Subject: Drive for our vacuum transfer robot

We build vacuum transfer chambers for flat-panel tools. We need about 200 robot drives a year. The drive hangs under the chamber floor, turns two coaxial shafts in the vacuum and lifts both. Our arm sits on the shafts. Turning them together swings it, and turning them against each other extends it.

Arm and substrate weigh 20 kg together, with their common centre up to 400 mm off the axis. Each shaft must give 6.5 N m continuously and 11 N m at peak, reach 120 degrees a second and turn without end stops. The lift needs 35 mm of stroke, 50 mm/s and 1,450 N continuously. It must work with the chamber pumped down or vented, and stay put under load when the power fails.

The floor is 30 mm thick, with a 320 mm opening and twelve tapped M10 holes on a 355.6 mm circle. With the lift up, both arm hubs sit 134 mm above the floor's underside. Each hub takes four M4 screws and two dowels of 3 and 4 mm, on a 44 mm circle for the outer shaft and 16.6 mm for the inner.

Below the floor you have 900 mm of height inside a 440 mm circle, not counting the tool's own plugs. Our lifting cart takes 90 kg. We fit the guard around the drive.

Helium leakage must stay below 1 × 10⁻⁸ mbar·l/s. The room is at 15 to 30 °C and has no cooling water. The tool supplies 36 V DC at 15 A and talks over RS-232 or RS-422. There is no space for a separate control cabinet.

A precision machine shop will build it. It has no casting or moulding tools. One fitter assembles each drive by hand, with a wiring harness that arrives made and tested.

**Design reasoning**

**What the drive has to carry**

The arm and substrate weigh 196 N. At 400 mm they put 20 × 9.81 × 0.4 = 78.5 N m on the shafts. I estimate the lifted motors and shafts at 35 kg, so the lift carries 55 × 9.81 = 540 N. Vacuum takes some of that away, and the brake has to hold in either state.

**1. No seal that turns**

Rotary feedthroughs with belts below would work, but two coaxial ones wear and can leak. I put the rotors in the vacuum and the stators in air, with a fixed stainless wall between them. The magnetic gap is 47 − 45.2 = 1.8 mm. The wall takes 0.8 mm of it, leaving 0.8 mm to the rotor and 0.2 mm to the stator. Air pressure stresses the wall by only 0.1 × 46.4 / 0.8 = 6 MPa. Buckling would take about 0.92 × 193,000 × (0.8 / 46.4)^2.5 / (90 / 46.4) = 3.6 MPa, against 0.1. Every seal on the rotary axes is static.

**2. Direct drive, one motor design used twice**

A gearbox would add backlash and more grease in the vacuum. A frameless motor with a 28 mm stack would give 6.5 and 11 N m at 4.7 and 8 A, just the demand, and bearing friction would come off that. I estimate this friction at 0.4 N m a shaft: two bearings, each 0.004 × (950 + 450) N × 0.032 m. So the stacks are 32 mm long. At the same currents torque grows with length, to 6.5 × 32 / 28 = 7.4 and 12.5 N m, which leaves 7.0 and 12.1 for the arm. When the arm swings, both motors push. Taken as a point mass, the load is 20 × 0.4² = 3.2 kg m², so the 22 N m asked for gives 6.9 rad/s² and 120 degrees a second in 0.3 s.

The two housings are identical and stand back to back. The inner shaft passes through the outer one. Glass encoder discs of 9,000 lines sit at the far ends, where they can be reached.

**3. Shafts that carry an overhanging arm**

Each shaft runs in two thin-section angular bearings, 63.5 by 76.2 mm, with centres 82.6 mm apart. The overhang loads each by about 78.5 / 0.0826 = 950 N. The outer rings sit in 430 stainless, which expands much as they do. Aluminium seats would loosen when warm.

A wave spring preloads each pair with 450 N. A sleeve stops that spring after 0.08 mm, so a harder push passes through solid steel. A pilot bearing keeps the two tips concentric. Bending tilts the 50.8 mm outer shaft by about 0.3 mrad over the 192 mm above its upper bearing (ML/EI).

**4. Lift the whole motor module**

Sliding only the shafts would need splines in the vacuum. Instead, both motors ride on four carriages and two size 25 rails, one on each column. A welded bellows inside the flange seals the stroke. It is 23 mm long at the top and 64 mm at the bottom. Its free length is 56 mm, so it works mostly in compression.

The carriages stand 176 mm apart along the rails. The overhang puts about 78.5 / 0.176 / 2 = 223 N on each, against a catalogue 26.5 kN.

**5. The screw on the axis, but in air**

A screw beside the module would add a tilting moment to every lift. A central one pushes straight, but the inner shaft is in its way. So the inner shaft is hollow at the bottom, and a sealed cup reaches into it. The ball nut sits in the cup, where ordinary grease is allowed. At the lower buffer the screw's tip is still 6 mm from the cup's floor.

The 1.3 N m motor on a 5 mm lead gives 2π × 1.3 × 0.9 / 0.005 = 1,470 N, and 50 mm/s needs 600 rev/min. Motor, brake and encoder hang in line below. That uses height, which we have, and saves a belt.

**6. Springs that share the weight**

Air pressure lifts the bellows' mean circle with π × 33² × 0.1013 = 347 N. That leaves 193 N of weight under vacuum and 540 N when vented. Two caged springs, together about 8.25 N/mm, pull 58 N at the top of the working stroke and 346 N at the bottom. Under vacuum the lift then stays within about 155 N of balance, bellows stiffness aside.

The price is that the load on the nut changes direction near mid-stroke, where any play will show. The nut has to be ordered free of play, which isn't specified yet.

The worst holding case is vented at the upper buffer: 540 − 33 = 507 N, or 0.40 N m at the screw. The spring-applied brake holds 2 N m.

**7. Ends of travel**

Polyurethane buffers stand 3 mm beyond each end of the stroke. One steel vane works both limit switches, which stand 38 mm apart on a board that slides on slots, so a single adjustment sets both. A separate flag marks home near the bottom.

**8. Electronics that hang from their own heat sinks**

With no cabinet allowed, amplifiers and control go underneath. Two finned sinks, 234 mm long, join the middle plate to the bulkhead, so they are struts as well as coolers. I estimate that each of the three amplifiers loses 4 W at rated current and 10 W at peak.

Eight 80 mm fans sit on 45 degree faces, well inside the circle. Air leaves over the shrouds' upper edges towards the motors' fins. Four cards lie across the axis at 26.6 mm pitch in an octagonal cage, 231 mm across its flats.

**9. Cables that follow the lift**

Two 11 mm motor cables are tied to a motor heat sink, then loop past the middle plate to an acetal clamp. Two 7 mm encoder cables cross the back and enter the cage through an open notch. Cable ways are open or pass their plugs, so the harness can be finished beforehand. Acetal posts under the cage take ties for the tool's cables.

**How it is made, at 200 a year**

- Flange, housings, middle plate, top plate and cup: 6061, turned or milled from stock. Aluminium keeps the frame within the cart's limit.
- Shafts and isolation walls: turned 304. The walls' ends are tapered to lead the O-rings in.
- Bearing adapters and seats: 430, turned and ground.
- Heat sinks, spars and cage bars: 6063 extrusions, cut, milled and drilled. Fins ask for a constant section.
- Shrouds and covers: laser-cut and bent 5052, 3 and 1.5 mm thick.
- Flag and striker: zinc-coated steel, which inductive switches sense well.
- Bought: motors, bearings, rails, screw, brake, encoders, bellows, feedthroughs, fans and connectors.

**Order of assembly and service**

1. Build each motor with its shaft, bearings and preload.
2. Pass the inner shaft through the outer and draw the four tie screws. The housings stay 0.2 mm apart, so the screws clamp the bearing adapters.
3. Fit encoders, then top plate and cup. Leak-test here, and again once the flange is on.
4. Add nut, screw, heat sinks, rails, columns, flange and springs.
5. Add middle plate, bearing bridge and lift motor. Tighten the bridge before the motor goes on, with the lift at the bottom, so the screw centres it.
6. Add bulkhead, shrouds and fans. Slide the card stack in from below, then fit the covers and the lift's switches.

The covers come off with captive screws; the top one has four M4 screws as well. The lower bellows has its own screws and can be pushed down to grease the nut. Work on a rotor or shaft bearing means opening the vacuum side.

**Check against the brief**

- Shaft torque: to be tested. The motors give 7.4 and 12.5 N m within the amplifiers' 8 A. Less an estimated 0.4 N m of bearing friction, 7.0 and 12.1 remain against 6.5 and 11. The friction is to be measured at 15 °C, where the vacuum grease is stiffest.
- Shaft speed and endless turning: turning is met, with no stops fitted. The speed takes about 2.09 × 7.4 / 4.7 = 3.3 V of the 36; the winding's resistance takes its share too, and is to be had from the supplier. Temperature at continuous torque is to be tested in a 30 °C room.
- 20 kg at 400 mm: shaft and carriages are lightly loaded. Even the inner shaft's 25 mm tip, taking all 78.5 N m, would see 51 MPa, screw holes aside, against a yield of about 205. Shaft-bearing capacity is to be confirmed with the supplier. Arm droop is to be measured, since the preloaded ring can move 0.08 mm.
- Lift stroke and speed: stroke met, 41 − 2 × 3 = 35 mm. At 50 mm/s the motor needs about 62.8 × 1.3 / 4.5 = 18 V of the 36; its speed under load is to be confirmed.
- 1,450 N: to be tested. Motor and screw give 1,470 N, a thin margin that rests on 90 % efficiency and leaves out carriage drag. A stronger lift motor is to be chosen before release. The small thrust bearings must be confirmed, above all at the 2,600 N peak.
- Pumped down or vented: met, the lift has at most about 507 N to hold against its 1,450, bellows stiffness aside.
- Holding without power: met on torque, 2 N m against 0.40.
- Floor and hub interfaces: met. The 318 mm spigot enters the 320 mm opening, and the hubs stand at 134 mm.
- Space: met. The drive reaches 797 mm below the floor, and its widest part is the 394 mm flange.
- Mass: design figure 71 kg, while adding up the pieces gives about 77. Both are under 90; to be weighed.
- Leakage: to be tested on every drive. Helium also seeps through FKM: at about 10⁻⁷ cm²/(s·bar), a long soak at 1 bar puts some 7 × 10⁻⁶ mbar·l/s through the chamber seal alone, far over the limit. The buyer has yet to say whether a short spray test counts; if not, metal seals are needed.
- 36 V, 15 A: rated mechanical output is about 100 W of the 540 W available. The windings' losses come on top, so the current drawn is to be tested, above all at peak.
- Room air: no water is used. The fans draw 16 W, more than the amplifiers lose at rated current, so fewer may do once the motors' temperature is known.
- Serial link and no cabinet: no cabinet is needed, all cards are on board. The serial connectors are drawn, but the RS-232 or RS-422 circuit isn't in the model yet.
- Shop and fitter: met, no casting or moulding tools; the harness goes in finished. The 35 kg motor module calls for a hoist.

design.py (build123d, millimetres) builds the pieces and their assembly, and ends with product, the parts list, where each made piece names the folder of its shop programs. Its other words: bodies: what moves as one, the first standing still; joins: how the copies of a body hold; joints: a tree, each at 0 in the pose drawn; stops: copies that meet at the end of a range; couples: gears, screws, belts and cables; springs: their two ends; cables: drawn only; order: each copy with the way it comes from, and how far; show: about six seconds of the product at work; stands: false if it is held, hung or bolted down; mounted: what a wall, door or bench holds; part_of: the larger machine; yearly: how many are made in a year; spec: the ratings, loads, sizes and flows of such a product; drives: what moves each axis; tools: tool points with their payload; unit: two parts of one bought reducer or screw. Part 1 of 4:

FILE: design.py
"""Three-axis vacuum robot drive: two direct-drive coaxial shafts on a ball-screw lift.

The drive's own frame has Z along the shafts, 0 at the flange's underside, +Y toward the
upper column and -X toward the slotted panel."""
import math
from collections import namedtuple

from build123d import *


# ---------------------------------------------------------------- sizes: frame
FLANGE_R, FLANGE_T = 197, 25
SPIGOT_R, SPIGOT_TOP = 159, 54
BOLT_R, BOLT_HOLE, BOLT_CHAMFER, BOLTS = 177.8, 11, 0.8, 12  # 14 inch bolt circle of the chamber floor
SEAL_R, SEAL_CORD, SEAL_W, SEAL_DEEP = 165.1, 5.3, 7, 4.1  # chamber seal
CHAMBER_SEAL_R = 164.15  # stretched onto the inner wall of its groove
RECESS_R, RECESS_DEEP = 108, 9
WELL_R, WELL_TOP, THROAT_R = 47, 46, 28  # room for the sealing bellows
STROKE, RUN_OUT = 35, 3  # the working stroke, and what is left to the buffer at each end
TRAVEL = STROKE + 2 * RUN_OUT
RAIL_SEAT, COLUMN_OUT, COLUMN_HALF = 111, 150, 48
COLUMN_CHAMFER, COLUMN_SLANT = 10, 14
CHAMFER_END = {1: -160, -1: -55}  # where the front chamfer runs out on the upper and the lower column
SIDE_HOLES, SIDE_HOLE_Y = (-68, -155, -243, -305), 133
FOOT_T, FOOT_HALF, FOOT_SCREW_X, FOOT_DOWEL = 15, 66, 57, (42, 132)
FOOT_RELIEF = 1.5  # a foot stands back from the rail's seat, so that the rail bears on its column alone
COLUMN_SCREW = (26, 128)
LEDGE_W, LEDGE_H = 6, 3  # the reference edge that a rail is pushed against
SHELF_X, SHELF_Y, SHELF_TOP = 10, 138, -256  # seat of the limit board
GATE_X, GATE_Y, GATE_Z, GATE_R = -37, 142, (-120, -57), 4.5  # way of the home flag
MIDDLE_TOP, MIDDLE_T, MIDDLE_BORE = -332, 25, 50
MIDDLE_LOW = MIDDLE_TOP - MIDDLE_T
ARM_TIP, ARM_ROOT, NOTCH_R = (138, 50.5), (84, 73), 16
CAN_SCREW, CAN_SINK = (40, 142), 13  # for the outer can
BUFFER_D, BUFFER_L, BUFFER_R, BUFFER_ANGLE = 15, 10, 82, 25

# ---------------------------------------------------------------- sizes: motor module (u: distance from the seam)
SEAM, HOUSING_L, HOUSING_R = -134, 133, 96
MODULE_TOP, MODULE_LOW = SEAM + HOUSING_L, SEAM - HOUSING_L
WINDOW_U, WINDOW_HALF, WINDOW_R = (64, 90), 35, 5.5
STATOR_R, STATOR_BORE_R, STACK_U, END_TURN = 68, 47, (48, 80), 9
COIL_R, CAVITY_R, CAVITY_U = 64, 65, 90
WALL_R, WALL_T, WALL_U, WALL_LEAD = 46.8, 0.8, (8.2, 98.8), (0.6, 2.2)  # its ends lead the O-rings in at 15 degrees
ROTOR_R, ROTOR_SEAT_R, COLLAR_R, COLLAR_U = 45.2, 34, 36, 84
ROTOR_THREAD_R, ROTOR_THREAD_U, ROTOR_RELIEF_U, ROTOR_NUT_R = 33, 40, (46.5, 48.5), 40  # M66 x 1
JOURNAL_R, RACE_R, RACE_W, SHIM_T, LIP_R = 31.75, 38.1, 6.35, 1.5, 36  # 2.5 x 3 x 0.25 inch thin-section bearing
SEAT_U, SEAT_FLANGE_U, FLOOR_U, SEAT_SCREW_R = 99, 102, 107, 51.5  # the bearing seat on the encoder's side
RACES_U, HUB_END_U, JOURNAL_END_U, SHOULDER_GAP = (18, FLOOR_U - RACE_W), 5, 26, 0.5
PRELOAD_R, PRELOAD_T, SKIRT_R, LAND_R, LAND_H, STOP_GAP = 36.4, 2, 33.3, 33.8, 0.5, 0.08  # the sleeve that passes on the preload and stops its spring
RETAINER_BORE_R, RETAINER_T = 36.5, 1
WAVE_H, WAVE_T, WAVE_BITE = 3, 0.8, 0.15
ADAPTER_R, ADAPTER_BORE_R, ADAPTER_U, NOSE_U, NOSE_SEAL_U, WALL_SEAL_U, SEAM_SEAL_R = 72, 40, 8, 26.5, 15, 93.5, 52
SEAM_FACE_U = 0.1  # the housings stand apart, so that the tie screws clamp the two adapters
CHAMBER_R, PLATE_R, PLATE_T, PLATE_SCREW_R, PLATE_SEAL_R = 56, 70, 8, 65, 59
PLATE_U = HOUSING_L - PLATE_T
CORD, GROOVE_W, GROOVE_DEEP, RADIAL_DEEP = 2, 2.7, 1.5, 1.6  # static O-rings on faces and in bores
FIT, LOOSE_FIT, SLIP, TIGHT, LIGHT = 0.02, 0.04, 0.01, 0.01, 0.007  # a side: play on pilots and journals, and interference on bearing seats
JOURNAL_FIT_R, RACE_FIT_R = JOURNAL_R - SLIP, RACE_R - TIGHT
TIE_R, TIE_GRIP, DOWEL_R = 81, 28, 83
CHANNEL_Y, CHANNEL_HALF, CARRIAGE_U, STEP_H = 75, 36.5, 88, 5  # the step is the carriages' reference edge
PAD_X, PAD_U, PORT_U, PORT_SCREW = 93, 91.5, 114, (13, 12)  # feedthrough seat
PORT_D = 17  # passes the leads of the socket's outermost contacts and the key of the disc clamp
SPOT_D, SEAL_SKIN = 44, 0.2  # its spot face, and what the last, fine cut takes off any sealing face
PIN_PITCH = 3.8  # of the feedthrough's 19 pins
BARREL_D, BARREL_L, PIN_D, PIN_L, BARREL_ROOM = 20, 6, 0.8, 6, 20
VACUUM_SOCKET_D, VACUUM_SOCKET_L, PORT_KEY = 19, 13.5, (8.2, 2)  # its key: from this radius out, and so wide
ENCODER_PLUG, ENCODER_PLUG_H, ENCODER_PLUG_DEEP, HEAD_PLUG, LAMP_PLUG = (4, 7), 5, 2, (43, 0), (49, -15)
DISC_U, DISC_T, DISC_R, DISC_BORE_R = 114, 2.3, 47, 28
RELIEF_U, SHAFT_END_U, RING_R, RING_T, WASHER_T = (117, 119), 123.5, 35, 6.5, 1
HEAD_SCREW, HEAD_ANGLE = (51, 7), 60  # read head and lamp stand clear of the port
SHAFT_R, SHAFT_TIP, SHAFT_BORE_R = 25.4, 162, 16.5
INNER_R, INNER_TIP_R, PILOT_R, PILOT_W = 15, 12.5, 18.5, 7
OUTER_HUB_R, INNER_HUB_R, HUB_DOWELS = 22, 8.3, (3, 4)  # four screws for each arm hub, and two unlike dowels so that it goes on one way only
CLIP_T, CLIP_GROOVE_R, CLIP_GROOVE_W = 2, 29.95, 2.15  # retaining ring 5100-250 for a 2.5 inch shaft
KEY_W, KEY_L, KEY_DEEP = 6, 20, 3.5  # DIN 6885
CUP_R, CUP_U, CUP_ROOM_R, CUP_ROOM_U, BOSS_R, BOSS_T = 17, 46, 19, 42, 28, 8
BELLOWS_R, BELLOWS_BORE_R, FITTING_T, FITTING_BORE_R, FITTING_SCREW_R, FITTING_SEAL_R = 44, 32, 12, 27, 34, 40
SEALING_R, SEALING_BORE_R = 38, 28  # the air lifts this bellows' mean circle with 347 N
SEALING_WAVES, SEALING_SHEET, SEALING_FREE_L = 50, 0.1, 56  # convolutions, their diaphragms' thickness and their free length
COVER_FLANGE_T, COVER_COLLAR_R, COVER_COLLAR_T, COVER_RING_R, COVER_RING_T, COVER_SCREW_R = 3, 48, 7, 52, 5, 48

# Motor heat sinks; s runs out along a diagonal, t across it, away from the columns
SINK_SEAT, SINK_WAIST, SINK_ROOT, SINK_TIP, SINK_END_U = 91.5, 103, 110, 137, 131
SINK_FOOT, FIRST_FIN, FIN_PITCH, SINK_FINS, FIN_ROOT, FIN_TIP = 28, 30.5, 8, 9, 2.4, 1.6
LAST_FIN_T = (-35, -31)
SINK_SCREW_T, SINK_SCREW_U, SINK_FLOOR = (20, -23), (27.5, 109), 104
GAP_T, GAP_L, GAP_R, END_GAP_U, RELIEF_FROM = ((8.5, 28.5), (-30.5, -19)), 14, 4.5, 98, -3
TIE_SLOT_S, TIE_SLOT_L, TIE_SLOT_W, TIE_W, TIE_T, LOOSE_TIE_Z = 106.8, 14, 4, 3.6, 1.2, -278

# Counterbalance: 33 to 371 N. Under vacuum and with the payload, the lift is then within 160 N of balance over its stroke.
SPRING_R, SPRING_ANGLE = 135, -18.5
SPRING_D, SPRING_WIRE, SPRING_COILS, SPRING_FITTED, SPRING_FREE = 25, 3.2, 25, 148, 152
BLOCK_AF, BLOCK_T, CAGE_LOW, CAGE_L = 30, 12.5, -232.5, 180
STRIP_W, STRIP_T, HOOK_D, HOOK_PITCH, HOOK_COILS = 14, 3, 22, 4, 5
HOOK_GRIP = 0.4  # the hook's coils are wound this much smaller than they sit
PLUG_L, PLUG_NECK_D, PLUG_NECK_L, PLUG_FLANK = 19, 15, 6, 30  # the hook's wire lies half its thickness deep in the plug's groove
SEAT_D, SEAT_T, GUIDE_D, GUIDE_L = 24, 4, 16, 6
ARM_W, ARM_T, ARM_FROM, ARM_TO, ARM_SCREW_R, ROD_NUT_T = 14, 10, 71.5, 142, (78, 89), 4.7
ROD_L, EYE_Z, EYE_R, EYE_WIRE, HOOK_R, HOOK_WIRE = 218, -14, 5.5, 3, 4, 3

# ---------------------------------------------------------------- sizes: lift drive
RAIL_W, RAIL_H, RAIL_WAIST, RAIL_L, RAIL_PITCH, RAIL_MID = 23, 22, 16.6, 330, 60, -166  # size 25 profile rail
CARRIAGE_H, CARRIAGE_W, CARRIAGE_BODY, CARRIAGE_FLANGE, CARRIAGE_L, CARRIAGE_BLOCK = 36, 70, 47, 14, 84, 58
CARRIAGE_HOLES = (57, 45)
BRIDGE_T, BRIDGE_R, BRIDGE_END, BRIDGE_CORNER, BRIDGE_SCREW, PILOT_H = 37, 52, (30, 104), 14, (15, 88), 4
BRIDGE_LOW = MIDDLE_LOW - BRIDGE_T
THRUST_TOP, THRUST_R, THRUST_BORE_R, THRUST_W, THRUST_LIP_R, SOCKET_R = MIDDLE_LOW - 4, 14, 6, 8, 11.8, 22  # 7001 pair
THRUST_LOW = THRUST_TOP - 2 * THRUST_W
SCREW_R, LEAD, SCREW_TOP, SCREW_THREAD_END, SCREW_END, DRIVE_R = 8, 5, -232, -385, -408, 5
NUT_R, NUT_L, NUT_FLANGE_R, NUT_FLANGE_T, NUT_FLAT, NUT_SCREW_R = 14, 40, 24, 10, 40, 19
NUT_FACE = MODULE_LOW - BOSS_T
STOP_SEAT, STOP_TOP = MIDDLE_LOW + PILOT_H - 2, NUT_FACE - NUT_FLANGE_T - TRAVEL - BUFFER_L
BRIDGE_PILOT_R = MIDDLE_BORE / 2 - 0.25  # the bridge centres itself on the ball screw before it is tightened
MOUNT_R, MOUNT_T, MOUNT_GAP, MOUNT_ROOM_R, MOUNT_SCREW_R = 51, 36, 1, 18, 33
THRUST_SINK, MOUNT_LIP_R, MOUNT_LIP_H = 1, 13.8, 2.5  # the pair lies this deep in its seat, and the mount's lip follows it in
MOTOR_FACE = BRIDGE_LOW - MOUNT_T
MOTOR_SQUARE, MOTOR_R, MOTOR_L, MOTOR_FLANGE_T, MOTOR_PILOT_R, MOTOR_SCREW_R = 80, 38, 100, 8, 25, 45
COUPLING_R, COUPLING_L, COUPLING_TOP = 12.5, 28, -397
HUB_L, HUB_SCREW_X, HUB_SCREW_Z, HUB_ANGLE = 9, 8.5, (-4.5, -23.5), -20
BRAKE_FACE, BRAKE_R, BRAKE_L, BRAKE_SCREW_R = MOTOR_FACE - MOTOR_L, 38, 37, 33
COUNTER_FACE, COUNTER_R, COUNTER_L, COUNTER_SCREW_R = BRAKE_FACE - BRAKE_L, 18, 14, 23

# ---------------------------------------------------------------- sizes: cooling section
BULKHEAD_TOP, BULKHEAD_T, BULKHEAD_TAB = -591, 6, (35, 147)
BULKHEAD_LOW = BULKHEAD_TOP - BULKHEAD_T
BULKHEAD_SPARES = [(123, 37), (98, 48), (103, 5), (102, -37)]  # open tapped holes
AMP_IN, AMP_ROOT, AMP_TIP, AMP_FINS, AMP_PITCH, AMP_HALF, AMP_BEVEL = 82, 92, 119, 12, 7.7, 64, 8.5
AMP_SCREW = (87, 19)
SHROUD_T, SHROUD_S, SHROUD_EDGE, SHROUD_Y, SHROUD_Z = 3, 105, 44, 119, (-589, -423)
SHROUD_SCREW_Y, SHROUD_SCREW_Z, EARTH_Z, SPARE_Z = 48, (-573, -507, -441), -379, -388
LEAD_D, LEAD_Z = 12, -512  # ways for the fans' leads, wide enough for their plugs
FAN_S, FAN_T, FAN_P, FAN_BORE, FAN_HOLE, FAN_HUB, FAN_FLANGE = 80, 25, 71.5, 76, 72, 35, 4
FAN_ACROSS, FAN_Z, GUARD_T = -16, (-548.5, -467.5), 2.2
FAN_SEAT = SHROUD_S + SHROUD_T
CLINCH_HOLE, NUT_ROOM_Y, NUT_ROOM_TOP = 5.4, 54.5, -424  # the fans' nuts, and their room on the amplifier sinks
SPAR_HALF, SPAR_IN, SPAR_ROOT, SPAR_WALL_TOP, SPAR_TOP, SPAR_RIB, SPAR_WALL = 25, 65, 75, 104, -416, 10, 3
SPAR_SCREWS, RIB_SCREW_Z = ((-14, 70), (14, 70), (0, 100)), (-428, -575)
CAP_T, CAP_Y = 14, 113
CLAMP_T, CLAMP_X, CLAMP_SPLIT, CLAMP_OUT, CLAMP_SCREW_X, MOTOR_CABLE_D, CABLE_BITE = 20, 32, 133, 146, 26, 11, 0.5
SOCKET_X, SOCKET_Z, SOCKET_PITCH = 13, -480, 30  # motor connectors
AMP_BOARD, AMP_BOARD_Z, AMP_POSTS, AMP_CHIP_PITCH, AMP_CHIP_Y, POST_H = (132, 72), -508, (122, 36), 13, 8, 8
AMP_CHIPS = [(k - 2.5) * AMP_CHIP_PITCH for k in range(6)]  # the high and the low transistor of each phase

# ---------------------------------------------------------------- sizes: card cage
CAGE_HALF, CAGE_FLAT, CAGE_END, BASE_T, COVER_T = 114, 89, -752, 4, 1.5
BASE_TOP = CAGE_END + BASE_T
BAR_FLAT, BAR_EDGE, BAR_IN, BAR_THROAT, BAR_SCREW = 88, 68, 102, 86, (102, 93)
CAPTIVE_Y, EAR_SCREW_Z, TONGUE_SCREW_Z, SPARE_NUT_Z = 77.5, (-735, -610), (-712, -633), -698
TONGUE_Z, SHORT_TONGUE_Z, LAP_IN, LAP_OUT, SEAM_GAP = (-724, -621), (-707, -621), 70, 84, 0.6
INSERT_D, INSERT_L = 10, 9
LID_SCREW_X, LID_SCREW_Z = 78, {1: (-681, -612), -1: (-742, -605)}  # through the top cover, into the bar at the back and the one in front
PANEL_SLOTS = [(-709, 52, 11, 29), (-673, 46, 11, 21), (-647, -41.5, 11, 52), (-698.5, -56, 11, 23)]  # Z, Y, along, across
PORT_X, PORT_Z = (-64, 58), (-748, -731)  # connector opening of the lower cover
ENTRY_X, ENTRY_W, ENTRY_Z = 54, 22, -619  # open notch of the top cover for the encoder cables
BASE_POST, BASE_POST_L = (107, 79), 14.5
PCB_T, CARD_HALF, CARD_CORNER, CARD_POST, CARD_GAP, CARD_FIRST = 1.6, 97, 11, (64, 66), 25, 15
CARD_Z = [BASE_TOP + CARD_FIRST + k * (CARD_GAP + PCB_T) for k in range(4)]  # lower faces: I/O, supervisor, motion, power
STACK_AT = [(-40, 0), (79, -12), (40, 0)]  # DIN 41612 links above the first three cards
REG_SINK_L, REG_SINK_Y, REG_HOLE_Y, REG_HOLE_Z, REG_FOOT_X = 46, (32, -17, -66), 13, 18, 84.5
REG_FACE, REG_WEB, REG_HEAD, REG_TIP, REG_H = 80, 85, 88, 94, 45
DSUB_PITCH, DSUB_FEET = {9: 25, 15: 33.3, 37: 63.5}, 4.94  # IEC 60807: jack screws by the number of pins, and the feet from the board's edge
DSUB_Y, DSUB_AXIS, LOWER_DSUB_X, INLET_X, HOOD_Y, SWITCH_Y = (46, 14), 6.3, (45, 10), -35, -13, (-16, -42, -68)
FAN_PLUGS, ENCODER_PLUGS, LIMIT_PLUG = [(27, 84), (37, 84)], [(12, 72), (-8, 62)], (-14, 84)  # plugs of the harness on the power board
AMP_PLUGS, BRAKE_PLUG, COUNTER_PLUG = [(58, 8), (-58, 8), (-46, 44)], (-54, -18), (-46, -46)
AMP_PLUG_X, AMP_LINK, AMP_LEGS, ENCODER_LEAD, HOME_LEAD_Z, LIMIT_LEAD_Z = 44, (24, 30), 18, (-18, -19), -286, -311  # ends of the leads
ENCODER_TIE, TIE_HOLE_Y, CHIP_WAY = -39, 4.5, 6.5  # holes for a cable tie, and over the transistors' screws
ENCODER_BOARD, ENCODER_BOARD_U, PORT_FLANGE_T = (85, 53), 88.5, 3
LIMIT_BOARD, LIMIT_BOARD_AT, LIMIT_POSTS, LIMIT_POST_H, LIMIT_X, LIMIT_TOP = (54, 32), (29, -289), (-276, -302), 5, 30, -269
LIMIT_POST_X, LIMIT_LEAD, LEAD_NOTCH_W, SIGHT_HOLE, SENSING_GAP = 41, (16, 143), 9, (34, -289), 1
LIMIT_SET, LIMIT_D, LIMIT_WAY = 2, 8, 9  # the limit board slides so far each way, and its switches with it in slots of the column
BRACKET_T, BRACKET_Y, BRACKET_Z, HOME_AT = 5, (124, 150), (-158, -94), (134, -107)
BRACKET_SCREWS, BRACKET_SPARE = ((145, -151), (145, -124), (134, -124)), (146, -138)
FLAG_T, FLAG_W, FLAG_X, FLAG_TOP = 1.5, 15, -40.5, 139
STRIKER_EDGE, STRIKER_WEB, STRIKER_TIP, STRIKER_TOP, VANE_L = 35, 38, 25, 110, 45
TRIP, EARLY = RUN_OUT / 2, 1.5  # the limits are set to trip so far from the buffers; a switch trips about so far before an edge reaches its axis
LIMIT_Z = (LIMIT_TOP, LIMIT_TOP - TRAVEL + 2 * TRIP)  # one edge trips both, so that one setting serves both

LIE = Plane((0, 0, FLANGE_R), x_dir=(0, 1, 0), z_dir=(1, 0, 0)).location
ROOT2 = math.sqrt(2)
QUADRANTS = [(1, 1), (-1, 1), (-1, -1), (1, -1)]
HALF_TURNS = [Rot(0, 0, 0), Rot(0, 0, 180)]
HALVES = [Pos(0, 0, SEAM), Pos(0, 0, SEAM) * Rot(180, 0, 0)]  # upper and lower motor, back to back
FLIP = Rot(180, 0, 0)
LOW = (Align.CENTER, Align.CENTER, Align.MIN)
HIGH = (Align.CENTER, Align.CENTER, Align.MAX)

# ---------------------------------------------------------------- threads and hole tables
PITCH = {2.5: 0.45, 3: 0.5, 4: 0.7, 5: 0.8, 6: 1, 8: 1.25, 10: 1.5}
CLEAR = {2.5: 2.9, 3: 3.4, 4: 4.5, 5: 5.5, 6: 6.6, 8: 9}
HEAD = {2.5: 4.5, 3: 5.5, 4: 7, 5: 8.5, 6: 10, 8: 13, 10: 16}
KEY = {2.5: 2, 3: 2.5, 4: 3, 5: 4, 6: 5, 8: 6, 10: 8}
COUNTERBORE = {3: 6.5, 4: 8, 5: 10, 6: 11, 8: 15}
Holes = namedtuple("Holes", "kind d depth at through mouth sink")


def tapped(d, depth, at, through=False):
    return Holes("tap", d, depth, at, through, 0, 0)


def drilled(d, depth, at, through=True):
    return Holes("drill", d, depth, at, through, 0, 0)


def reamed(d, depth, at, through=False):
    return Holes("ream", d, depth, at, through, 0, 0)


def spotfaced(d, depth, at):
    return Holes("flat", d, depth, at, False, 0, 0)


def counterbored(m, depth, sink, at):
    return Holes("counterbore", CLEAR[m], depth, at, True, COUNTERBORE[m], sink)


def countersunk(m, depth, at):
    return Holes("countersink", CLEAR[m], depth, at, True, 2.24 * m, (2.24 * m - CLEAR[m]) / 2)


def facing(point, normal):
    return Plane(point, z_dir=normal).location


def over(z, points):
    return [Pos(x, y, z) for x, y in points]


def under(z, points):
    return [Pos(x, y, z) * FLIP for x, y in points]


def sunk(places, depth):
    return [p * Pos(0, 0, -depth) for p in places]


def each(outer, inner):
    return [a * b for a in outer for b in inner]


def polar(r, angle):
    return r * math.cos(math.radians(angle)), r * math.sin(math.radians(angle))


def circle(r, count, first=0):
    return [polar(r, first + 360 * k / count) for k in range(count)]


def pair(x, y):
    return [(-x, y), (x, y)]


def corners(x, y):
    return [(sx * x, sy * y) for sx, sy in QUADRANTS]


def diagonal(s, t, quadrant=(1, 1)):
    return quadrant[0] * (s + t) / ROOT2, quadrant[1] * (s - t) / ROOT2


def on_diagonal(s, t, z, quadrant):
    return Plane((*diagonal(s, t, quadrant), z), x_dir=(0, 0, 1), z_dir=(*quadrant, 0)).location


def all_round(quarter):
    """A closed outline from its first quadrant, by symmetry about both axes."""
    half = quarter + [(-x, y) for x, y in reversed(quarter)]
    return half + [(-x, -y) for x, y in half]


def outline(points, plane=Plane.XY):
    """A sketch through corner points; a third number chamfers that corner."""
    path = []
    for before, here, after in zip(points[-1:] + points[:-1], points, points[1:] + points[:1]):
        corner = Vector(*here[:2])
        ways = [(Vector(*other[:2]) - corner).normalized() for other in (before, after)]
        path += [corner + way * here[2] for way in ways] if len(here) > 2 else [corner]
    with BuildSketch(plane, mode=Mode.PRIVATE) as sketch:
        with BuildLine():
            Polyline(*path, close=True)
        make_face()
    return sketch.sketch


def turned(points):
    """Revolves an outline of (radius, z) points into the part being built."""
    revolve(outline(points, Plane.XZ), Axis.Z)


def ring(inner, outer, low, high, edge=0):
    points = [(inner, low), (outer, low), (outer, high), (inner, high)]
    return [(*p, edge) if edge and p[0] else p for p in points]


def prism(points, low, high, mode=Mode.ADD):
    extrude(outline(points, Plane.XY.offset(low)), amount=high - low, dir=(0, 0, 1), mode=mode)


def block(x, y, z, mode=Mode.ADD):
    """A box between pairs of coordinates."""
    with Locations((sum(x) / 2, sum(y) / 2, sum(z) / 2)):
        Box(abs(x[1] - x[0]), abs(y[1] - y[0]), abs(z[1] - z[0]), mode=mode)


def core_depth(h):
    """How deep the drill's full diameter goes in a blind hole."""
    return h.depth + {"tap": 3 * PITCH.get(h.d, 0), "ream": 1.5}.get(h.kind, 0)


def drill(table, plain=False):
    """Cuts a table of holes into the part being built; plain leaves out the drill's run-on."""
    for h in table:
        r = h.d / 2
        mouth = {"counterbore": [(h.mouth / 2, 0), (h.mouth / 2, -h.sink), (r, -h.sink)], "countersink": [(h.mouth / 2, 0), (r, -h.sink)]}.get(h.kind, [(r, 0)])
        core = r - {"tap": PITCH.get(h.d, 0) / 2, "ream": 0.1}.get(h.kind, 0)
        run_on = [(core, -h.depth), (core, -core_depth(h))] if core < r else []
        floor = [(0, -h.depth)] if h.through or plain or h.kind == "flat" else [*run_on, (0, -core_depth(h) - 0.36 * core)]
        cutter = Solid.revolve(outline([(0, 0), *mouth, (r, -h.depth), *floor], Plane.XZ).face(), 360, Axis.Z)
        with Locations(*h.at):
            add(cutter, mode=Mode.SUBTRACT)


def folded(inside, outside, t, radius, low, high):
    """Sheet of thickness t along Z, between two runs of corner points, with its bends rounded."""
    with BuildSketch(Plane.XY.offset(low), mode=Mode.PRIVATE) as section:
        with BuildLine():
            FilletPolyline(*inside, radius=radius)
            FilletPolyline(*outside, radius=radius + t)
            Line(inside[0], outside[0])
            Line(inside[-1], outside[-1])
        make_face()
    extrude(section.sketch, amount=high - low, dir=(0, 0, 1))


# ---------------------------------------------------------------- flange, columns, middle plate
BOLT_CIRCLE = circle(BOLT_R, BOLTS, 15)
FOOT_SCREWS = corners(FOOT_SCREW_X, SIDE_HOLE_Y)
FITTING_SCREWS = circle(FITTING_SCREW_R, 4, 45)
BUFFERS = circle(BUFFER_R, 2, BUFFER_ANGLE)
SPRINGS = circle(SPRING_R, 2, SPRING_ANGLE)
FLANGE_HOLES = [
    drilled(BOLT_HOLE, FLANGE_T, under(0, BOLT_CIRCLE)),
    tapped(8, 15, under(0, FOOT_SCREWS)),
    reamed(6, 9, under(0, pair(*FOOT_DOWEL))),  # the lower column is left free, to be set to its rail
    tapped(4, 10, under(0, SPRINGS)),
    tapped(4, 10, under(RECESS_DEEP, BUFFERS)),
    countersunk(4, SPIGOT_TOP - WELL_TOP, over(SPIGOT_TOP, FITTING_SCREWS)),
]


def make_flange():
    inner, outer = SEAL_R - SEAL_W / 2, SEAL_R + SEAL_W / 2
    with BuildPart() as flange:
        turned([(RECESS_R, 0, 1), (FLANGE_R, 0, 1), (FLANGE_R, FLANGE_T, 1), (outer, FLANGE_T), (outer, FLANGE_T - SEAL_DEEP),
                (inner, FLANGE_T - SEAL_DEEP), (inner, FLANGE_T), (SPIGOT_R, FLANGE_T), (SPIGOT_R, SPIGOT_TOP, 1), (THROAT_R, SPIGOT_TOP),
                (THROAT_R, WELL_TOP), (WELL_R, WELL_TOP), (WELL_R, RECESS_DEEP, 1), (RECESS_R, RECESS_DEEP)])
        drill(FLANGE_HOLES)
        chamfer(flange.edges().filter_by(GeomType.CIRCLE).filter_by(lambda e: abs(e.radius - BOLT_HOLE / 2) < 0.01), BOLT_CHAMFER)
    return flange.part


FOOT_HOLES = [
    drilled(CLEAR[8], FOOT_T, over(0, pair(FOOT_SCREW_X, SIDE_HOLE_Y))),
    counterbored(8, FOOT_T, 8.5, over(0, pair(*COLUMN_SCREW))),
    reamed(6, FOOT_T, over(0, pair(*FOOT_DOWEL)), through=True),
    spotfaced(8, 2.5, [facing((FOOT_HALF, SIDE_HOLE_Y, -FOOT_T / 2), (1, 0, 0))]),
]
FOOT_OUTLINE = [(COLUMN_HALF - COLUMN_SLANT + FOOT_RELIEF, RAIL_SEAT + FOOT_RELIEF), (FOOT_HALF, SIDE_HOLE_Y - 8), (FOOT_HALF, SIDE_HOLE_Y + 7), (COLUMN_HALF, COLUMN_OUT)]


def make_column_foot():
    with BuildPart() as foot:
        prism(FOOT_OUTLINE + [(-x, y) for x, y in reversed(FOOT_OUTLINE)], -FOOT_T, 0)
        drill(FOOT_HOLES)
    return foot.part


RAIL_SCREW_Z = [RAIL_MID + k * RAIL_PITCH for k in range(-2, 3)]
RAIL_GRIP = 20
LIMIT_SEATS = [facing((LIMIT_POST_X, SHELF_Y, z), (0, 1, 0)) for z in LIMIT_POSTS]


def column_section(side):
    w, c, s = COLUMN_HALF, COLUMN_CHAMFER, COLUMN_SLANT
    near, far, top = RAIL_W / 2, RAIL_W / 2 + LEDGE_W, RAIL_SEAT - LEDGE_H
    ledge = [(near, RAIL_SEAT), (near, top), (far, top), (far, RAIL_SEAT)]
    points = [(s - w, RAIL_SEAT), *ledge, (w - s, RAIL_SEAT), (w, RAIL_SEAT + s), (w, COLUMN_OUT - c), (w - c, COLUMN_OUT), (-w, COLUMN_OUT), (-w, RAIL_SEAT + s)]
    return [(x, side * y) for x, y in points]


def column_holes(side):
    ends = pair(COLUMN_SCREW[0], side * COLUMN_SCREW[1])
    table = [
        tapped(8, 20, over(-FOOT_T, ends) + under(MIDDLE_TOP, ends)),
        counterbored(6, COLUMN_OUT - RAIL_SEAT, COLUMN_OUT - RAIL_SEAT - RAIL_GRIP, [facing((0, side * COLUMN_OUT, z), (0, side, 0)) for z in RAIL_SCREW_Z]),
        drilled(8, 9, [facing((COLUMN_HALF, side * SIDE_HOLE_Y, z), (1, 0, 0)) for z in SIDE_HOLES if side < 0 or z > SHELF_TOP], through=False),
    ]
    if side > 0:
        table += [
            tapped(3, 8, [facing((-COLUMN_HALF, y, z), (-1, 0, 0)) for y, z in BRACKET_SCREWS]),
            tapped(3, 7, LIMIT_SEATS),
            drilled(2.5, 22, LIMIT_SEATS),  # the tap drill comes out on the slant
            drilled(22, SHELF_Y - RAIL_SEAT, [facing((SIGHT_HOLE[0], SHELF_Y, SIGHT_HOLE[1]), (0, 1, 0))]),
            reamed(6, 9, over(-FOOT_T, pair(*FOOT_DOWEL)) + under(MIDDLE_TOP, pair(*FOOT_DOWEL))),
        ]
    return table


def column(side):
    w, c = COLUMN_HALF, COLUMN_CHAMFER
    with BuildPart() as bar:
        prism(column_section(side), MIDDLE_TOP, -FOOT_T)
        prism([(-w, side * (COLUMN_OUT - c)), (c - w, side * COLUMN_OUT), (-w, side * COLUMN_OUT)], MIDDLE_TOP, CHAMFER_END[side], Mode.SUBTRACT)
        if side > 0:
            with BuildSketch(Plane.XZ.offset(-SHELF_Y)):  # shelf for the limit board
                with Locations((SHELF_X, SHELF_TOP)):
                    RectangleRounded(2 * w, 100, GATE_R, align=(Align.MIN, Align.MAX))
            extrude(amount=SHELF_Y - COLUMN_OUT, mode=Mode.SUBTRACT)
            with BuildSketch(Plane.XZ.offset(-SHELF_Y)):  # slots for the limit switches
                with Locations(*[(LIMIT_X, z) for z in LIMIT_Z]):
                    SlotCenterToCenter(2 * LIMIT_SET, LIMIT_WAY, rotation=90)
            extrude(amount=SHELF_Y - RAIL_SEAT, mode=Mode.SUBTRACT)
            with BuildSketch(Plane.YZ.offset(GATE_X)):  # way for the home flag
                with Locations((GATE_Y, GATE_Z[0])):
                    RectangleRounded(w, GATE_Z[1] - GATE_Z[0], GATE_R, align=(Align.MAX, Align.MIN))
            extrude(amount=-w - GATE_X, mode=Mode.SUBTRACT)
        drill(column_holes(side))
    return bar.part


def make_upper_column():
    return column(1)


def make_lower_column():
    return column(-1)


COVER_SCREWS = circle(COVER_SCREW_R, 4, 45)
MIDDLE_HOLES = [
    counterbored(8, MIDDLE_T, 13, under(MIDDLE_LOW, corners(*COLUMN_SCREW))),
    counterbored(4, MIDDLE_T, 9.5, under(MIDDLE_LOW, COVER_SCREWS)),
    tapped(6, 14, under(MIDDLE_LOW, corners(*BRIDGE_SCREW))),
    spotfaced(11, CAN_SINK, under(MIDDLE_LOW, corners(*CAN_SCREW))),
    counterbored(5, MIDDLE_T, 11, over(MIDDLE_TOP, corners(*AMP_SCREW))),
    reamed(6, 9, over(MIDDLE_TOP, pair(*FOOT_DOWEL))),
]


def make_middle_plate():
    w, c = COLUMN_HALF, COLUMN_CHAMFER
    with BuildPart() as plate:
        with BuildSketch(Plane.XY.offset(MIDDLE_LOW)) as cross:
            add(outline(all_round([ARM_TIP, ARM_ROOT, (w, ARM_ROOT[1]), (w, COLUMN_OUT - c), (w - c, COLUMN_OUT)])))
            fillet([v for v in cross.vertices() if abs(abs(v.X) - w) + abs(abs(v.Y) - ARM_ROOT[1]) < 0.1], NOTCH_R)
            Circle(MIDDLE_BORE / 2, mode=Mode.SUBTRACT)
            with Locations((LIMIT_LEAD[0], COLUMN_OUT)):  # the limit cable is laid into this notch
                SlotCenterToCenter(2 * (COLUMN_OUT - LIMIT_LEAD[1]), LEAD_NOTCH_W, rotation=90, mode=Mode.SUBTRACT)
        extrude(amount=MIDDLE_T)
        chamfer(plate.edges().filter_by(GeomType.CIRCLE).filter_by(lambda e: e.is_closed), 0.8)
        drill(MIDDLE_HOLES)
    return plate.part


# ---------------------------------------------------------------- motor module
PLATE_SCREWS, SEAT_SCREWS, COVER_FLANGE_SCREWS = circle(PLATE_SCREW_R, 6, 30), circle(SEAT_SCREW_R, 6, 30), circle(PLATE_SCREW_R, 3)
TIES, TIE_NUTS = [polar(TIE_R, a) for a in (45, 135)], [polar(TIE_R, a) for a in (225, 315)]
ARM_SCREWS = [p for r in ARM_SCREW_R for p in circle(r, 2, -SPRING_ANGLE)]
HEAD_SCREWS, HEAD_AT = [(HEAD_SCREW[0], k * HEAD_SCREW[1]) for k in (-1, 1)], [Rot(0, 0, HEAD_ANGLE)]
PORT = Plane((PAD_X, 0, PORT_U), x_dir=(0, 0, 1), z_dir=(1, 0, 0)).location
PORT_SCREWS = [(PORT_SCREW[0], -PORT_SCREW[1]), (-PORT_SCREW[0], PORT_SCREW[1])]
CARRIAGE_SCREWS = [facing((x, side * CHANNEL_Y, CARRIAGE_U + dz), (0, side, 0)) for side in (1, -1) for x, dz in corners(CARRIAGE_HOLES[0] / 2, CARRIAGE_HOLES[1] / 2)]
SINK_SCREWS = [on_diagonal(SINK_SEAT, t, u, q) for q in QUADRANTS for t in SINK_SCREW_T for u in SINK_SCREW_U]
HOUSING_HOLES = [
    counterbored(6, HOUSING_L, HOUSING_L - TIE_GRIP, over(HOUSING_L, TIES)),
    tapped(6, 14, under(SEAM_FACE_U, TIE_NUTS)),
    reamed(6, 9, under(SEAM_FACE_U, circle(DOWEL_R, 2))),
    tapped(4, 11, over(PLATE_U, PLATE_SCREWS)),
    tapped(5, 12, over(HOUSING_L, ARM_SCREWS)),
    tapped(2.5, 6.5, each(HEAD_AT, over(SEAT_FLANGE_U, HEAD_SCREWS))),
    tapped(3, 8, over(SEAT_FLANGE_U, SEAT_SCREWS)),
    tapped(6, 17, [p for p in CARRIAGE_SCREWS if p.position.Z < CAVITY_U], through=True),
    tapped(6, 13, [p for p in CARRIAGE_SCREWS if p.position.Z > CAVITY_U]),
    tapped(4, 9, SINK_SCREWS),
    spotfaced(BARREL_D, BARREL_ROOM, [PORT]),
    drilled(PORT_D, PAD_X - CHAMBER_R + 2, [PORT]),
    tapped(3, 7, each([PORT], over(0, PORT_SCREWS))),
]
WALL_BORE_R, WALL_GROOVE_R = WALL_R + 2 * FIT, WALL_R + RADIAL_DEEP
HOUSING_PROFILE = [
    (ADAPTER_R + FIT, SEAM_FACE_U, 0.5), (HOUSING_R, SEAM_FACE_U, 0.5), (HOUSING_R, HOUSING_L, 0.5), (PLATE_R + FIT, HOUSING_L, 0.5), (PLATE_R + FIT, PLATE_U),
    (CHAMBER_R, PLATE_U, 0.5), (CHAMBER_R, SEAT_FLANGE_U), (WALL_BORE_R, SEAT_FLANGE_U, 0.5), (WALL_BORE_R, WALL_SEAL_U + GROOVE_W / 2),
    (WALL_GROOVE_R, WALL_SEAL_U + GROOVE_W / 2), (WALL_GROOVE_R, WALL_SEAL_U - GROOVE_W / 2), (WALL_BORE_R, WALL_SEAL_U - GROOVE_W / 2), (WALL_BORE_R, CAVITY_U, 0.5),
    (CAVITY_R, CAVITY_U), (CAVITY_R, STACK_U[1]), (STATOR_R + FIT, STACK_U[1]), (STATOR_R + FIT, ADAPTER_U, 0.5), (ADAPTER_R + FIT, ADAPTER_U),
]
WINDOW_FLOOR = 53
CHANNEL_STEPS = [(CHANNEL_HALF, CHANNEL_Y + STEP_H), (CARRIAGE_W / 2, CHANNEL_Y)]


def make_motor_housing():
    with BuildPart() as housing:
        turned(HOUSING_PROFILE)
        for side in (1, -1):  # channels for the carriages
            for edge, floor in CHANNEL_STEPS:
                block((-CHANNEL_HALF, edge), (side * floor, side * HOUSING_R), (0, HOUSING_L), Mode.SUBTRACT)
        with Locations(*[on_diagonal(SINK_SEAT, 0, HOUSING_L / 2, q) for q in QUADRANTS]):  # seats of the heat sinks
            Box(HOUSING_L, HOUSING_R, HOUSING_R, align=LOW, mode=Mode.SUBTRACT)
        block((PAD_X + SEAL_SKIN, HOUSING_R), (-HOUSING_R, HOUSING_R), (PAD_U, HOUSING_L), Mode.SUBTRACT)
        drill([spotfaced(SPOT_D, SEAL_SKIN, sunk([PORT], -SEAL_SKIN))])
        for side in (1, -1):  # windows for the winding leads
            with BuildSketch(Plane.YZ.offset(side * WINDOW_FLOOR)):
                with Locations((0, sum(WINDOW_U) / 2)):
                    RectangleRounded(2 * WINDOW_HALF, WINDOW_U[1] - WINDOW_U[0], WINDOW_R)
            extrude(amount=side * HOUSING_R, mode=Mode.SUBTRACT)
        drill(HOUSING_HOLES)
    return housing.part


def face_groove(r, z, deep=GROOVE_DEEP):
    """Corner points of an O-ring groove in a face at z, from the inside out."""
    return [(r - GROOVE_W / 2, z), (r - GROOVE_W / 2, z + deep), (r + GROOVE_W / 2, z + deep), (r + GROOVE_W / 2, z)]


RIM_R, SEAT_PILOT_R, NOSE_R = ADAPTER_R - SLIP, WALL_BORE_R - FIT, WALL_R - WALL_T - 2 * FIT
NOSE_GROOVE_R = WALL_R - WALL_T - RADIAL_DEEP


def make_adapter():  # it carries a motor's bearing on the seam's side, and half the groove of the seam's seal
    near, far, lip = NOSE_SEAL_U - GROOVE_W / 2, NOSE_SEAL_U + GROOVE_W / 2, RACES_U[0] + RACE_W
    with BuildPart() as adapter:
        turned([(ADAPTER_BORE_R, 0, 0.5), *face_groove(SEAM_SEAL_R, 0, GROOVE_DEEP / 2), (RIM_R, 0, 0.5), (RIM_R, ADAPTER_U, 0.5), (NOSE_R, ADAPTER_U),
                (NOSE_R, near), (NOSE_GROOVE_R, near), (NOSE_GROOVE_R, far), (NOSE_R, far), (NOSE_R, NOSE_U, 0.8), (LIP_R, NOSE_U), (LIP_R, lip),
                (RACE_FIT_R, lip), (RACE_FIT_R, RACES_U[0] - 1, 0.5), (ADAPTER_BORE_R, RACES_U[0] - 1)])
    return adapter.part


def seat_holes(top, depth):
    return [drilled(CLEAR[3], depth, over(top, SEAT_SCREWS)), drilled(CLEAR[2.5], depth, each(HEAD_AT, over(top, HEAD_SCREWS)))]


SEAT_RIM_R, RETAINER_U = CHAMBER_R - 0.5, FLOOR_U + RETAINER_T
SEAT_HOLES, RETAINER_HOLES = seat_holes(FLOOR_U, FLOOR_U - SEAT_FLANGE_U), seat_holes(RETAINER_U, RETAINER_T)


def make_bearing_seat():
    with BuildPart() as seat:
        turned([(LIP_R, SEAT_U), (SEAT_PILOT_R, SEAT_U, 0.5), (SEAT_PILOT_R, SEAT_FLANGE_U), (SEAT_RIM_R, SEAT_FLANGE_U, 0.3), (SEAT_RIM_R, FLOOR_U, 0.3),
                (RACE_FIT_R, FLOOR_U, 0.5), (RACE_FIT_R, RACES_U[1]), (LIP_R, RACES_U[1])])
        drill(SEAT_HOLES)
    return seat.part


def make_bearing_retainer():  # it shuts the outer ring in its seat
    with BuildPart() as retainer:
        turned(ring(RETAINER_BORE_R, SEAT_RIM_R, FLOOR_U, RETAINER_U))
        drill(RETAINER_HOLES)
    return retainer.part


SLEEVE_R, SLEEVE_U = (CAVITY_R - 0.5, STATOR_R - 0.1), (ADAPTER_U + WAVE_H, STACK_U[0])


def make_stator_clamp():  # a wave spring behind it takes up the scatter of the laminations
    with BuildPart() as clamp:
        turned(ring(*SLEEVE_R, *SLEEVE_U, 0.5))
    return clamp.part

def make_isolation_wall():
    (low, high), (drop, run), bore = WALL_U, WALL_LEAD, WALL_R - WALL_T
    with BuildPart() as wall:
        turned([(bore + drop, low), (WALL_R, low), (WALL_R, high - run), (WALL_R - drop, high), (bore, high), (bore, low + run)])
    return wall.part


PLATE_HOLES = [drilled(CLEAR[4], PLATE_T, under(PLATE_U, PLATE_SCREWS))]
TOP_PLATE_HOLES = PLATE_HOLES + [countersunk(4, PLATE_T, under(PLATE_U, FITTING_SCREWS))]


def make_top_plate():
    with BuildPart() as plate:
        turned([(FITTING_BORE_R, PLATE_U, 0.5), *face_groove(PLATE_SEAL_R, PLATE_U), (PLATE_R - LOOSE_FIT, PLATE_U, 0.8), (PLATE_R - LOOSE_FIT, HOUSING_L, 0.5), (FITTING_BORE_R, HOUSING_L, 0.5)])
        drill(TOP_PLATE_HOLES)
    return plate.part


NUT_SCREWS = [polar(NUT_SCREW_R, a) for a in (0, 45, 135, 180, 225, 315)]
BOSS_U = HOUSING_L + BOSS_T
CUP_BORE_R, CUP_FLOOR_U = SCREW_R + 1, CUP_U + 5
CUP_HOLES = [drilled(CLEAR[4], PLATE_T, over(HOUSING_L, PLATE_SCREWS)), tapped(5, 11.3, over(BOSS_U, NUT_SCREWS)),
             tapped(4, PLATE_T, over(HOUSING_L, COVER_FLANGE_SCREWS), through=True)]


def make_isolation_cup():  # bottom plate with the sealed cup for the ball nut
    with BuildPart() as cup:
        turned([(0, CUP_U), (CUP_R, CUP_U, 1), (CUP_R, PLATE_U), *face_groove(PLATE_SEAL_R, PLATE_U), (PLATE_R - LOOSE_FIT, PLATE_U, 0.8), (PLATE_R - LOOSE_FIT, HOUSING_L, 0.5),
                (BOSS_R, HOUSING_L), (BOSS_R, BOSS_U, 0.5), (NUT_R + FIT, BOSS_U, 0.5), (NUT_R + FIT, BOSS_U - NUT_L - 1),
                (CUP_BORE_R, BOSS_U - NUT_L - 1), (CUP_BORE_R, CUP_FLOOR_U), (0, CUP_FLOOR_U)])
        drill(CUP_HOLES)
    return cup.part


# Each shaft's two angular bearings stand back to back, their outer rings shrunk into steel that grows as they do. The inner rings slide on the shaft:
# the one by the encoder lies against a shim and a circlip, and a wave spring preloads the other with 450 N, through a sleeve.
# A greater push closes the 0.08 between that sleeve's skirt and the preload shim, which is chosen to give this gap, and goes on through solid steel.
SPRING_U = RACES_U[0] - PRELOAD_T - WAVE_H
SKIRT_U, SHIM_BORE_R = SPRING_U + STOP_GAP, JOURNAL_R + 0.05
SHIMS_U = (SPRING_U - SHIM_T, FLOOR_U)
CLIPS_U = (SHIMS_U[0] - CLIP_T, SHIMS_U[1] + SHIM_T)
CLIP_GROOVES_U = [(CLIPS_U[0], CLIPS_U[0] + CLIP_GROOVE_W), (CLIPS_U[1] + CLIP_T - CLIP_GROOVE_W, CLIPS_U[1] + CLIP_T)]
JOURNALS_U = [(HUB_END_U, JOURNAL_END_U), (RACES_U[1] - SHOULDER_GAP, DISC_U)]
TIP_U = SHAFT_TIP - SEAM
RELIEF_R, ROTOR_RELIEF_R = DISC_BORE_R - 0.8, ROTOR_THREAD_R - 0.8


def make_preload_sleeve():  # its land touches the inner ring only
    seat, land = SPRING_U + WAVE_H, RACES_U[0]
    with BuildPart() as sleeve:
        turned([(SHIM_BORE_R, SKIRT_U, 0.3), (SKIRT_R, SKIRT_U, 0.3), (SKIRT_R, seat), (PRELOAD_R, seat, 0.2), (PRELOAD_R, land - LAND_H, 0.2),
                (LAND_R + LAND_H, land - LAND_H), (LAND_R, land), (SHIM_BORE_R, land, 0.3)])
    return sleeve.part


def neck(r, floor, ends):
    return [(r, ends[0]), (floor, ends[0]), (floor, ends[1]), (r, ends[1])]


HUB = [  # what both shafts share, from the seam to the disc clamp's thread
    (JOURNAL_FIT_R, HUB_END_U, 0.5), *neck(JOURNAL_FIT_R, CLIP_GROOVE_R, CLIP_GROOVES_U[0]), (JOURNAL_FIT_R, JOURNAL_END_U), (ROTOR_RELIEF_R, JOURNAL_END_U + 0.5),
    (ROTOR_RELIEF_R, ROTOR_THREAD_U), (ROTOR_THREAD_R, ROTOR_THREAD_U + 0.8), *neck(ROTOR_THREAD_R, ROTOR_RELIEF_R, ROTOR_RELIEF_U)[:3],
    (ROTOR_SEAT_R - FIT, ROTOR_RELIEF_U[1], 0.5), (ROTOR_SEAT_R - FIT, STACK_U[1]), (COLLAR_R, STACK_U[1]), (COLLAR_R, COLLAR_U, 0.5), (ROTOR_SEAT_R, COLLAR_U),
    (ROTOR_SEAT_R, JOURNALS_U[1][0], 0.5), (JOURNAL_FIT_R, JOURNALS_U[1][0]), *neck(JOURNAL_FIT_R, CLIP_GROOVE_R, CLIP_GROOVES_U[1]), (JOURNAL_FIT_R, DISC_U, 0.5),
    (DISC_BORE_R, DISC_U), *neck(DISC_BORE_R, RELIEF_R, RELIEF_U), (DISC_BORE_R, SHAFT_END_U, 0.7),
]


def arm_holes(face, u, r):
    return [tapped(4, 10, face(u, circle(r, 4, 45))), *[reamed(d, 6, face(u, [at])) for d, at in zip(HUB_DOWELS, circle(r, 2, 90))]]


KEY_SEAT = Plane((0, ROTOR_SEAT_R - KEY_DEEP, sum(STACK_U) / 2), x_dir=(0, 0, 1), z_dir=(0, 1, 0))
INNER_TIP_U = SEAM - SHAFT_TIP
OUTER_SHAFT_HOLES, INNER_SHAFT_HOLES = arm_holes(over, TIP_U, OUTER_HUB_R), arm_holes(under, INNER_TIP_U, INNER_HUB_R)


def keyway():
    with BuildSketch(KEY_SEAT, mode=Mode.PRIVATE) as slot:
        SlotOverall(KEY_L, KEY_W)
    extrude(slot.sketch, amount=KEY_W, mode=Mode.SUBTRACT)


def make_outer_shaft():
    with BuildPart() as shaft:
        turned([(SHAFT_BORE_R, HUB_END_U), *HUB, (SHAFT_R, SHAFT_END_U), (SHAFT_R, TIP_U, 0.8),
                (PILOT_R - LIGHT, TIP_U, 0.4), (PILOT_R - LIGHT, TIP_U - PILOT_W), (SHAFT_BORE_R, TIP_U - PILOT_W)])
        keyway()
        drill(OUTER_SHAFT_HOLES)
    return shaft.part


TIP_JOURNAL_R, TIP_JOURNAL_U = INNER_TIP_R - SLIP, (INNER_TIP_U, INNER_TIP_U + PILOT_W + 1)


def make_inner_shaft():  # its tip slides in the pilot bearing
    shoulder = TIP_JOURNAL_U[1]
    with BuildPart() as shaft:
        turned([(0, INNER_TIP_U), (TIP_JOURNAL_R, INNER_TIP_U, 0.5), (TIP_JOURNAL_R, shoulder), (INNER_R, shoulder, 0.5),
                (INNER_R, HUB_END_U, 3), *HUB, (CUP_ROOM_R, SHAFT_END_U, 0.8), (CUP_ROOM_R, CUP_ROOM_U), (0, CUP_ROOM_U)])
        keyway()
        drill(INNER_SHAFT_HOLES)
    return shaft.part


RING_HOLES = [drilled(3, 3, over(RING_T, circle((RING_R + DISC_BORE_R) / 2, 2, 90)), through=False),
              tapped(3, RING_R - DISC_BORE_R + 0.1, [facing((RING_R, 0, RING_T / 2), (1, 0, 0))], through=True)]
SET_SCREW_L, RING_U = 6, DISC_U + DISC_T + WASHER_T - 0.2


def make_disc_clamp():  # M56 x 1 ring nut; its set screw is reached through the feedthrough's port
    with BuildPart() as clamp:
        turned(ring(DISC_BORE_R, RING_R, 0, RING_T, 0.3))
        drill(RING_HOLES)
    return clamp.part


ROTOR_NUT_HOLES = [drilled(3, 3, under(0, circle((ROTOR_NUT_R + ROTOR_THREAD_R) / 2, 2)), through=False)]


def make_rotor_nut():  # it clamps the rotor against the shaft's collar
    with BuildPart() as nut:
        turned(ring(ROTOR_THREAD_R, ROTOR_NUT_R, 0, RING_T, 0.3))
        drill(ROTOR_NUT_HOLES)
    return nut.part


def fins(middles, root, tip):
    """Corner points of tapered fins that stand along X, in the order of their middles."""
    way = 1 if middles[1] > middles[0] else -1
    return [p for y in middles for p in ((root, y - way * FIN_ROOT / 2), (tip, y - way * FIN_TIP / 2), (tip, y + way * FIN_TIP / 2), (root, y + way * FIN_ROOT / 2))]


SINK_EDGE = FIRST_FIN + FIN_ROOT / 2
SINK_SECTION = [(SINK_SEAT, SINK_FOOT), (SINK_WAIST, SINK_EDGE), *fins([FIRST_FIN - k * FIN_PITCH for k in range(SINK_FINS - 1)], SINK_ROOT, SINK_TIP),
                (SINK_ROOT, LAST_FIN_T[1]), (SINK_TIP, LAST_FIN_T[1]), (SINK_TIP, LAST_FIN_T[0]), (SINK_WAIST, LAST_FIN_T[0]), (SINK_SEAT, -SINK_FOOT)]
SINK_STATIONS = [k * u for u in SINK_SCREW_U for k in (1, -1)]
SINK_HOLES = [drilled(CLEAR[4], SINK_FLOOR - SINK_SEAT, [facing((SINK_FLOOR, t, z), (1, 0, 0)) for t in SINK_SCREW_T for z in SINK_STATIONS])]


def motor_sink(relieved):
    with BuildPart() as sink:
        prism(SINK_SECTION, -SINK_END_U, SINK_END_U)
        for low, high in GAP_T:  # ways down to the screws
            with BuildSketch(Plane.YZ.offset(SINK_FLOOR)):
                with Locations(*[((low + high) / 2, z) for z in SINK_STATIONS]):
                    RectangleRounded(high - low, GAP_L, GAP_R)
            extrude(amount=SINK_TIP, mode=Mode.SUBTRACT)
            for k in (1, -1):
                block((SINK_ROOT, SINK_TIP), (low, high), (k * END_GAP_U, k * SINK_END_U), Mode.SUBTRACT)
        with BuildSketch(Plane.XZ.offset(-SINK_EDGE)):  # slots for cable ties
            with Locations(*[(TIE_SLOT_S, z) for z in SINK_STATIONS]):
                SlotOverall(TIE_SLOT_L, TIE_SLOT_W, rotation=90)
        extrude(amount=SINK_EDGE - GAP_T[0][1] + GAP_R, mode=Mode.SUBTRACT)
        if relieved:  # room for the spring
            block((SINK_ROOT, SINK_TIP), (GAP_T[0][1], SINK_EDGE), (RELIEF_FROM, SINK_END_U), Mode.SUBTRACT)
        drill(SINK_HOLES)
    return sink.part


def make_motor_sink():
    return motor_sink(False)


def make_relieved_sink():
    return motor_sink(True)


# ---------------------------------------------------------------- counterbalance
STRIP_ANGLES = (150, 270, 30)
STRIP_FACES = [facing((*polar(BLOCK_AF / 2, a), BLOCK_T / 2), (*polar(1, a), 0)) for a in STRIP_ANGLES]
BLOCK_HOLES = [tapped(3, 6, STRIP_FACES), drilled(4, 5, [facing((0, BLOCK_AF / 2, BLOCK_T / 2), (0, 1, 0))], through=False)]
ROD_HOLE = 6
HOOK_COIL_R, HOOK_START = (HOOK_D - HOOK_WIRE) / 2, BLOCK_T + HOOK_WIRE / 2 + 0.1
PLUG_D, PLUG_ROOT_D = 2 * HOOK_COIL_R, 2 * HOOK_COIL_R - HOOK_WIRE
PLUG_FLOOR = HOOK_WIRE * math.tan(math.radians(45 - PLUG_FLANK / 2))  # the wire touches the floor and both flanks
PLUG_PROFILE = [(PLUG_NECK_D / 2, BLOCK_T), (PLUG_NECK_D / 2, BLOCK_T + PLUG_NECK_L), (PLUG_D / 2, BLOCK_T + PLUG_NECK_L), (PLUG_D / 2, BLOCK_T + PLUG_L, 1), (0, BLOCK_T + PLUG_L)]


def plug_groove():
    """One turn of the groove that the hook's coils are screwed into."""
    deep = HOOK_WIRE / 2 + 0.2
    floor, mouth = PLUG_FLOOR / 2, PLUG_FLOOR / 2 + deep * math.tan(math.radians(PLUG_FLANK))
    section = outline([(PLUG_ROOT_D / 2, -floor), (PLUG_ROOT_D / 2 + deep, -mouth), (PLUG_ROOT_D / 2 + deep, mouth), (PLUG_ROOT_D / 2, floor)], Plane.XZ)
    with BuildLine(mode=Mode.PRIVATE) as turn:
        Helix(HOOK_PITCH, HOOK_PITCH, HOOK_COIL_R)
    return sweep(section, turn.line, is_frenet=True, mode=Mode.PRIVATE)


def spring_block(plug):
    with BuildPart() as end:
        with BuildSketch():
            RegularPolygon(BLOCK_AF / 2, 6, major_radius=False)
        extrude(amount=BLOCK_T)
        if plug:  # the hook's coils screw onto it
            turned([(0, BLOCK_T), *PLUG_PROFILE])
            groove = Rot(0, 0, 180) * plug_groove()  # it begins half a turn after the wire, in the neck
            for k in range(HOOK_COILS):
                add(Pos(0, 0, HOOK_START + (k + 0.5) * HOOK_PITCH) * groove, mode=Mode.SUBTRACT)
        else:
            Hole(ROD_HOLE / 2)
        drill(BLOCK_HOLES)
    return end.part


def make_spring_block():
    return spring_block(False)


def make_hook_block():
    return spring_block(True)


STRIP_HOLES = [countersunk(3, STRIP_T, over(STRIP_T, pair((CAGE_L - BLOCK_T) / 2, 0)))]


def make_cage_strip():
    with BuildPart() as strip:
        Box(CAGE_L, STRIP_W, STRIP_T, align=LOW)
        drill(STRIP_HOLES)
    return strip.part


def make_spring():
    with BuildPart() as spring:
        turned(ring(SPRING_D / 2 - SPRING_WIRE, SPRING_D / 2, 0, SPRING_FITTED))
    return spring.part


def make_spring_seat():
    with BuildPart() as seat:
        turned([(2.5, -GUIDE_L), (GUIDE_D / 2, -GUIDE_L, 1), (GUIDE_D / 2, 0), (SEAT_D / 2, 0), (SEAT_D / 2, SEAT_T, 0.4), (2.5, SEAT_T)])
    return seat.part


ARM_HOLES = [drilled(CLEAR[5], ARM_T, over(ARM_T, [(r, 0) for r in (*ARM_SCREW_R, SPRING_R)]))]


def make_spring_arm():
    with BuildPart() as arm:
        block((ARM_FROM, ARM_TO), (-ARM_W / 2, ARM_W / 2), (0, ARM_T))
        drill(ARM_HOLES)
    return arm.part


# ---------------------------------------------------------------- lift drive and sensors
MOUNT_SCREWS, MOTOR_SCREWS = circle(MOUNT_SCREW_R, 4), circle(MOTOR_SCREW_R, 4, 45)
BRIDGE_HOLES = [counterbored(6, BRIDGE_T, 19, under(BRIDGE_LOW, corners(*BRIDGE_SCREW))), tapped(5, 12, under(BRIDGE_LOW, MOUNT_SCREWS))]
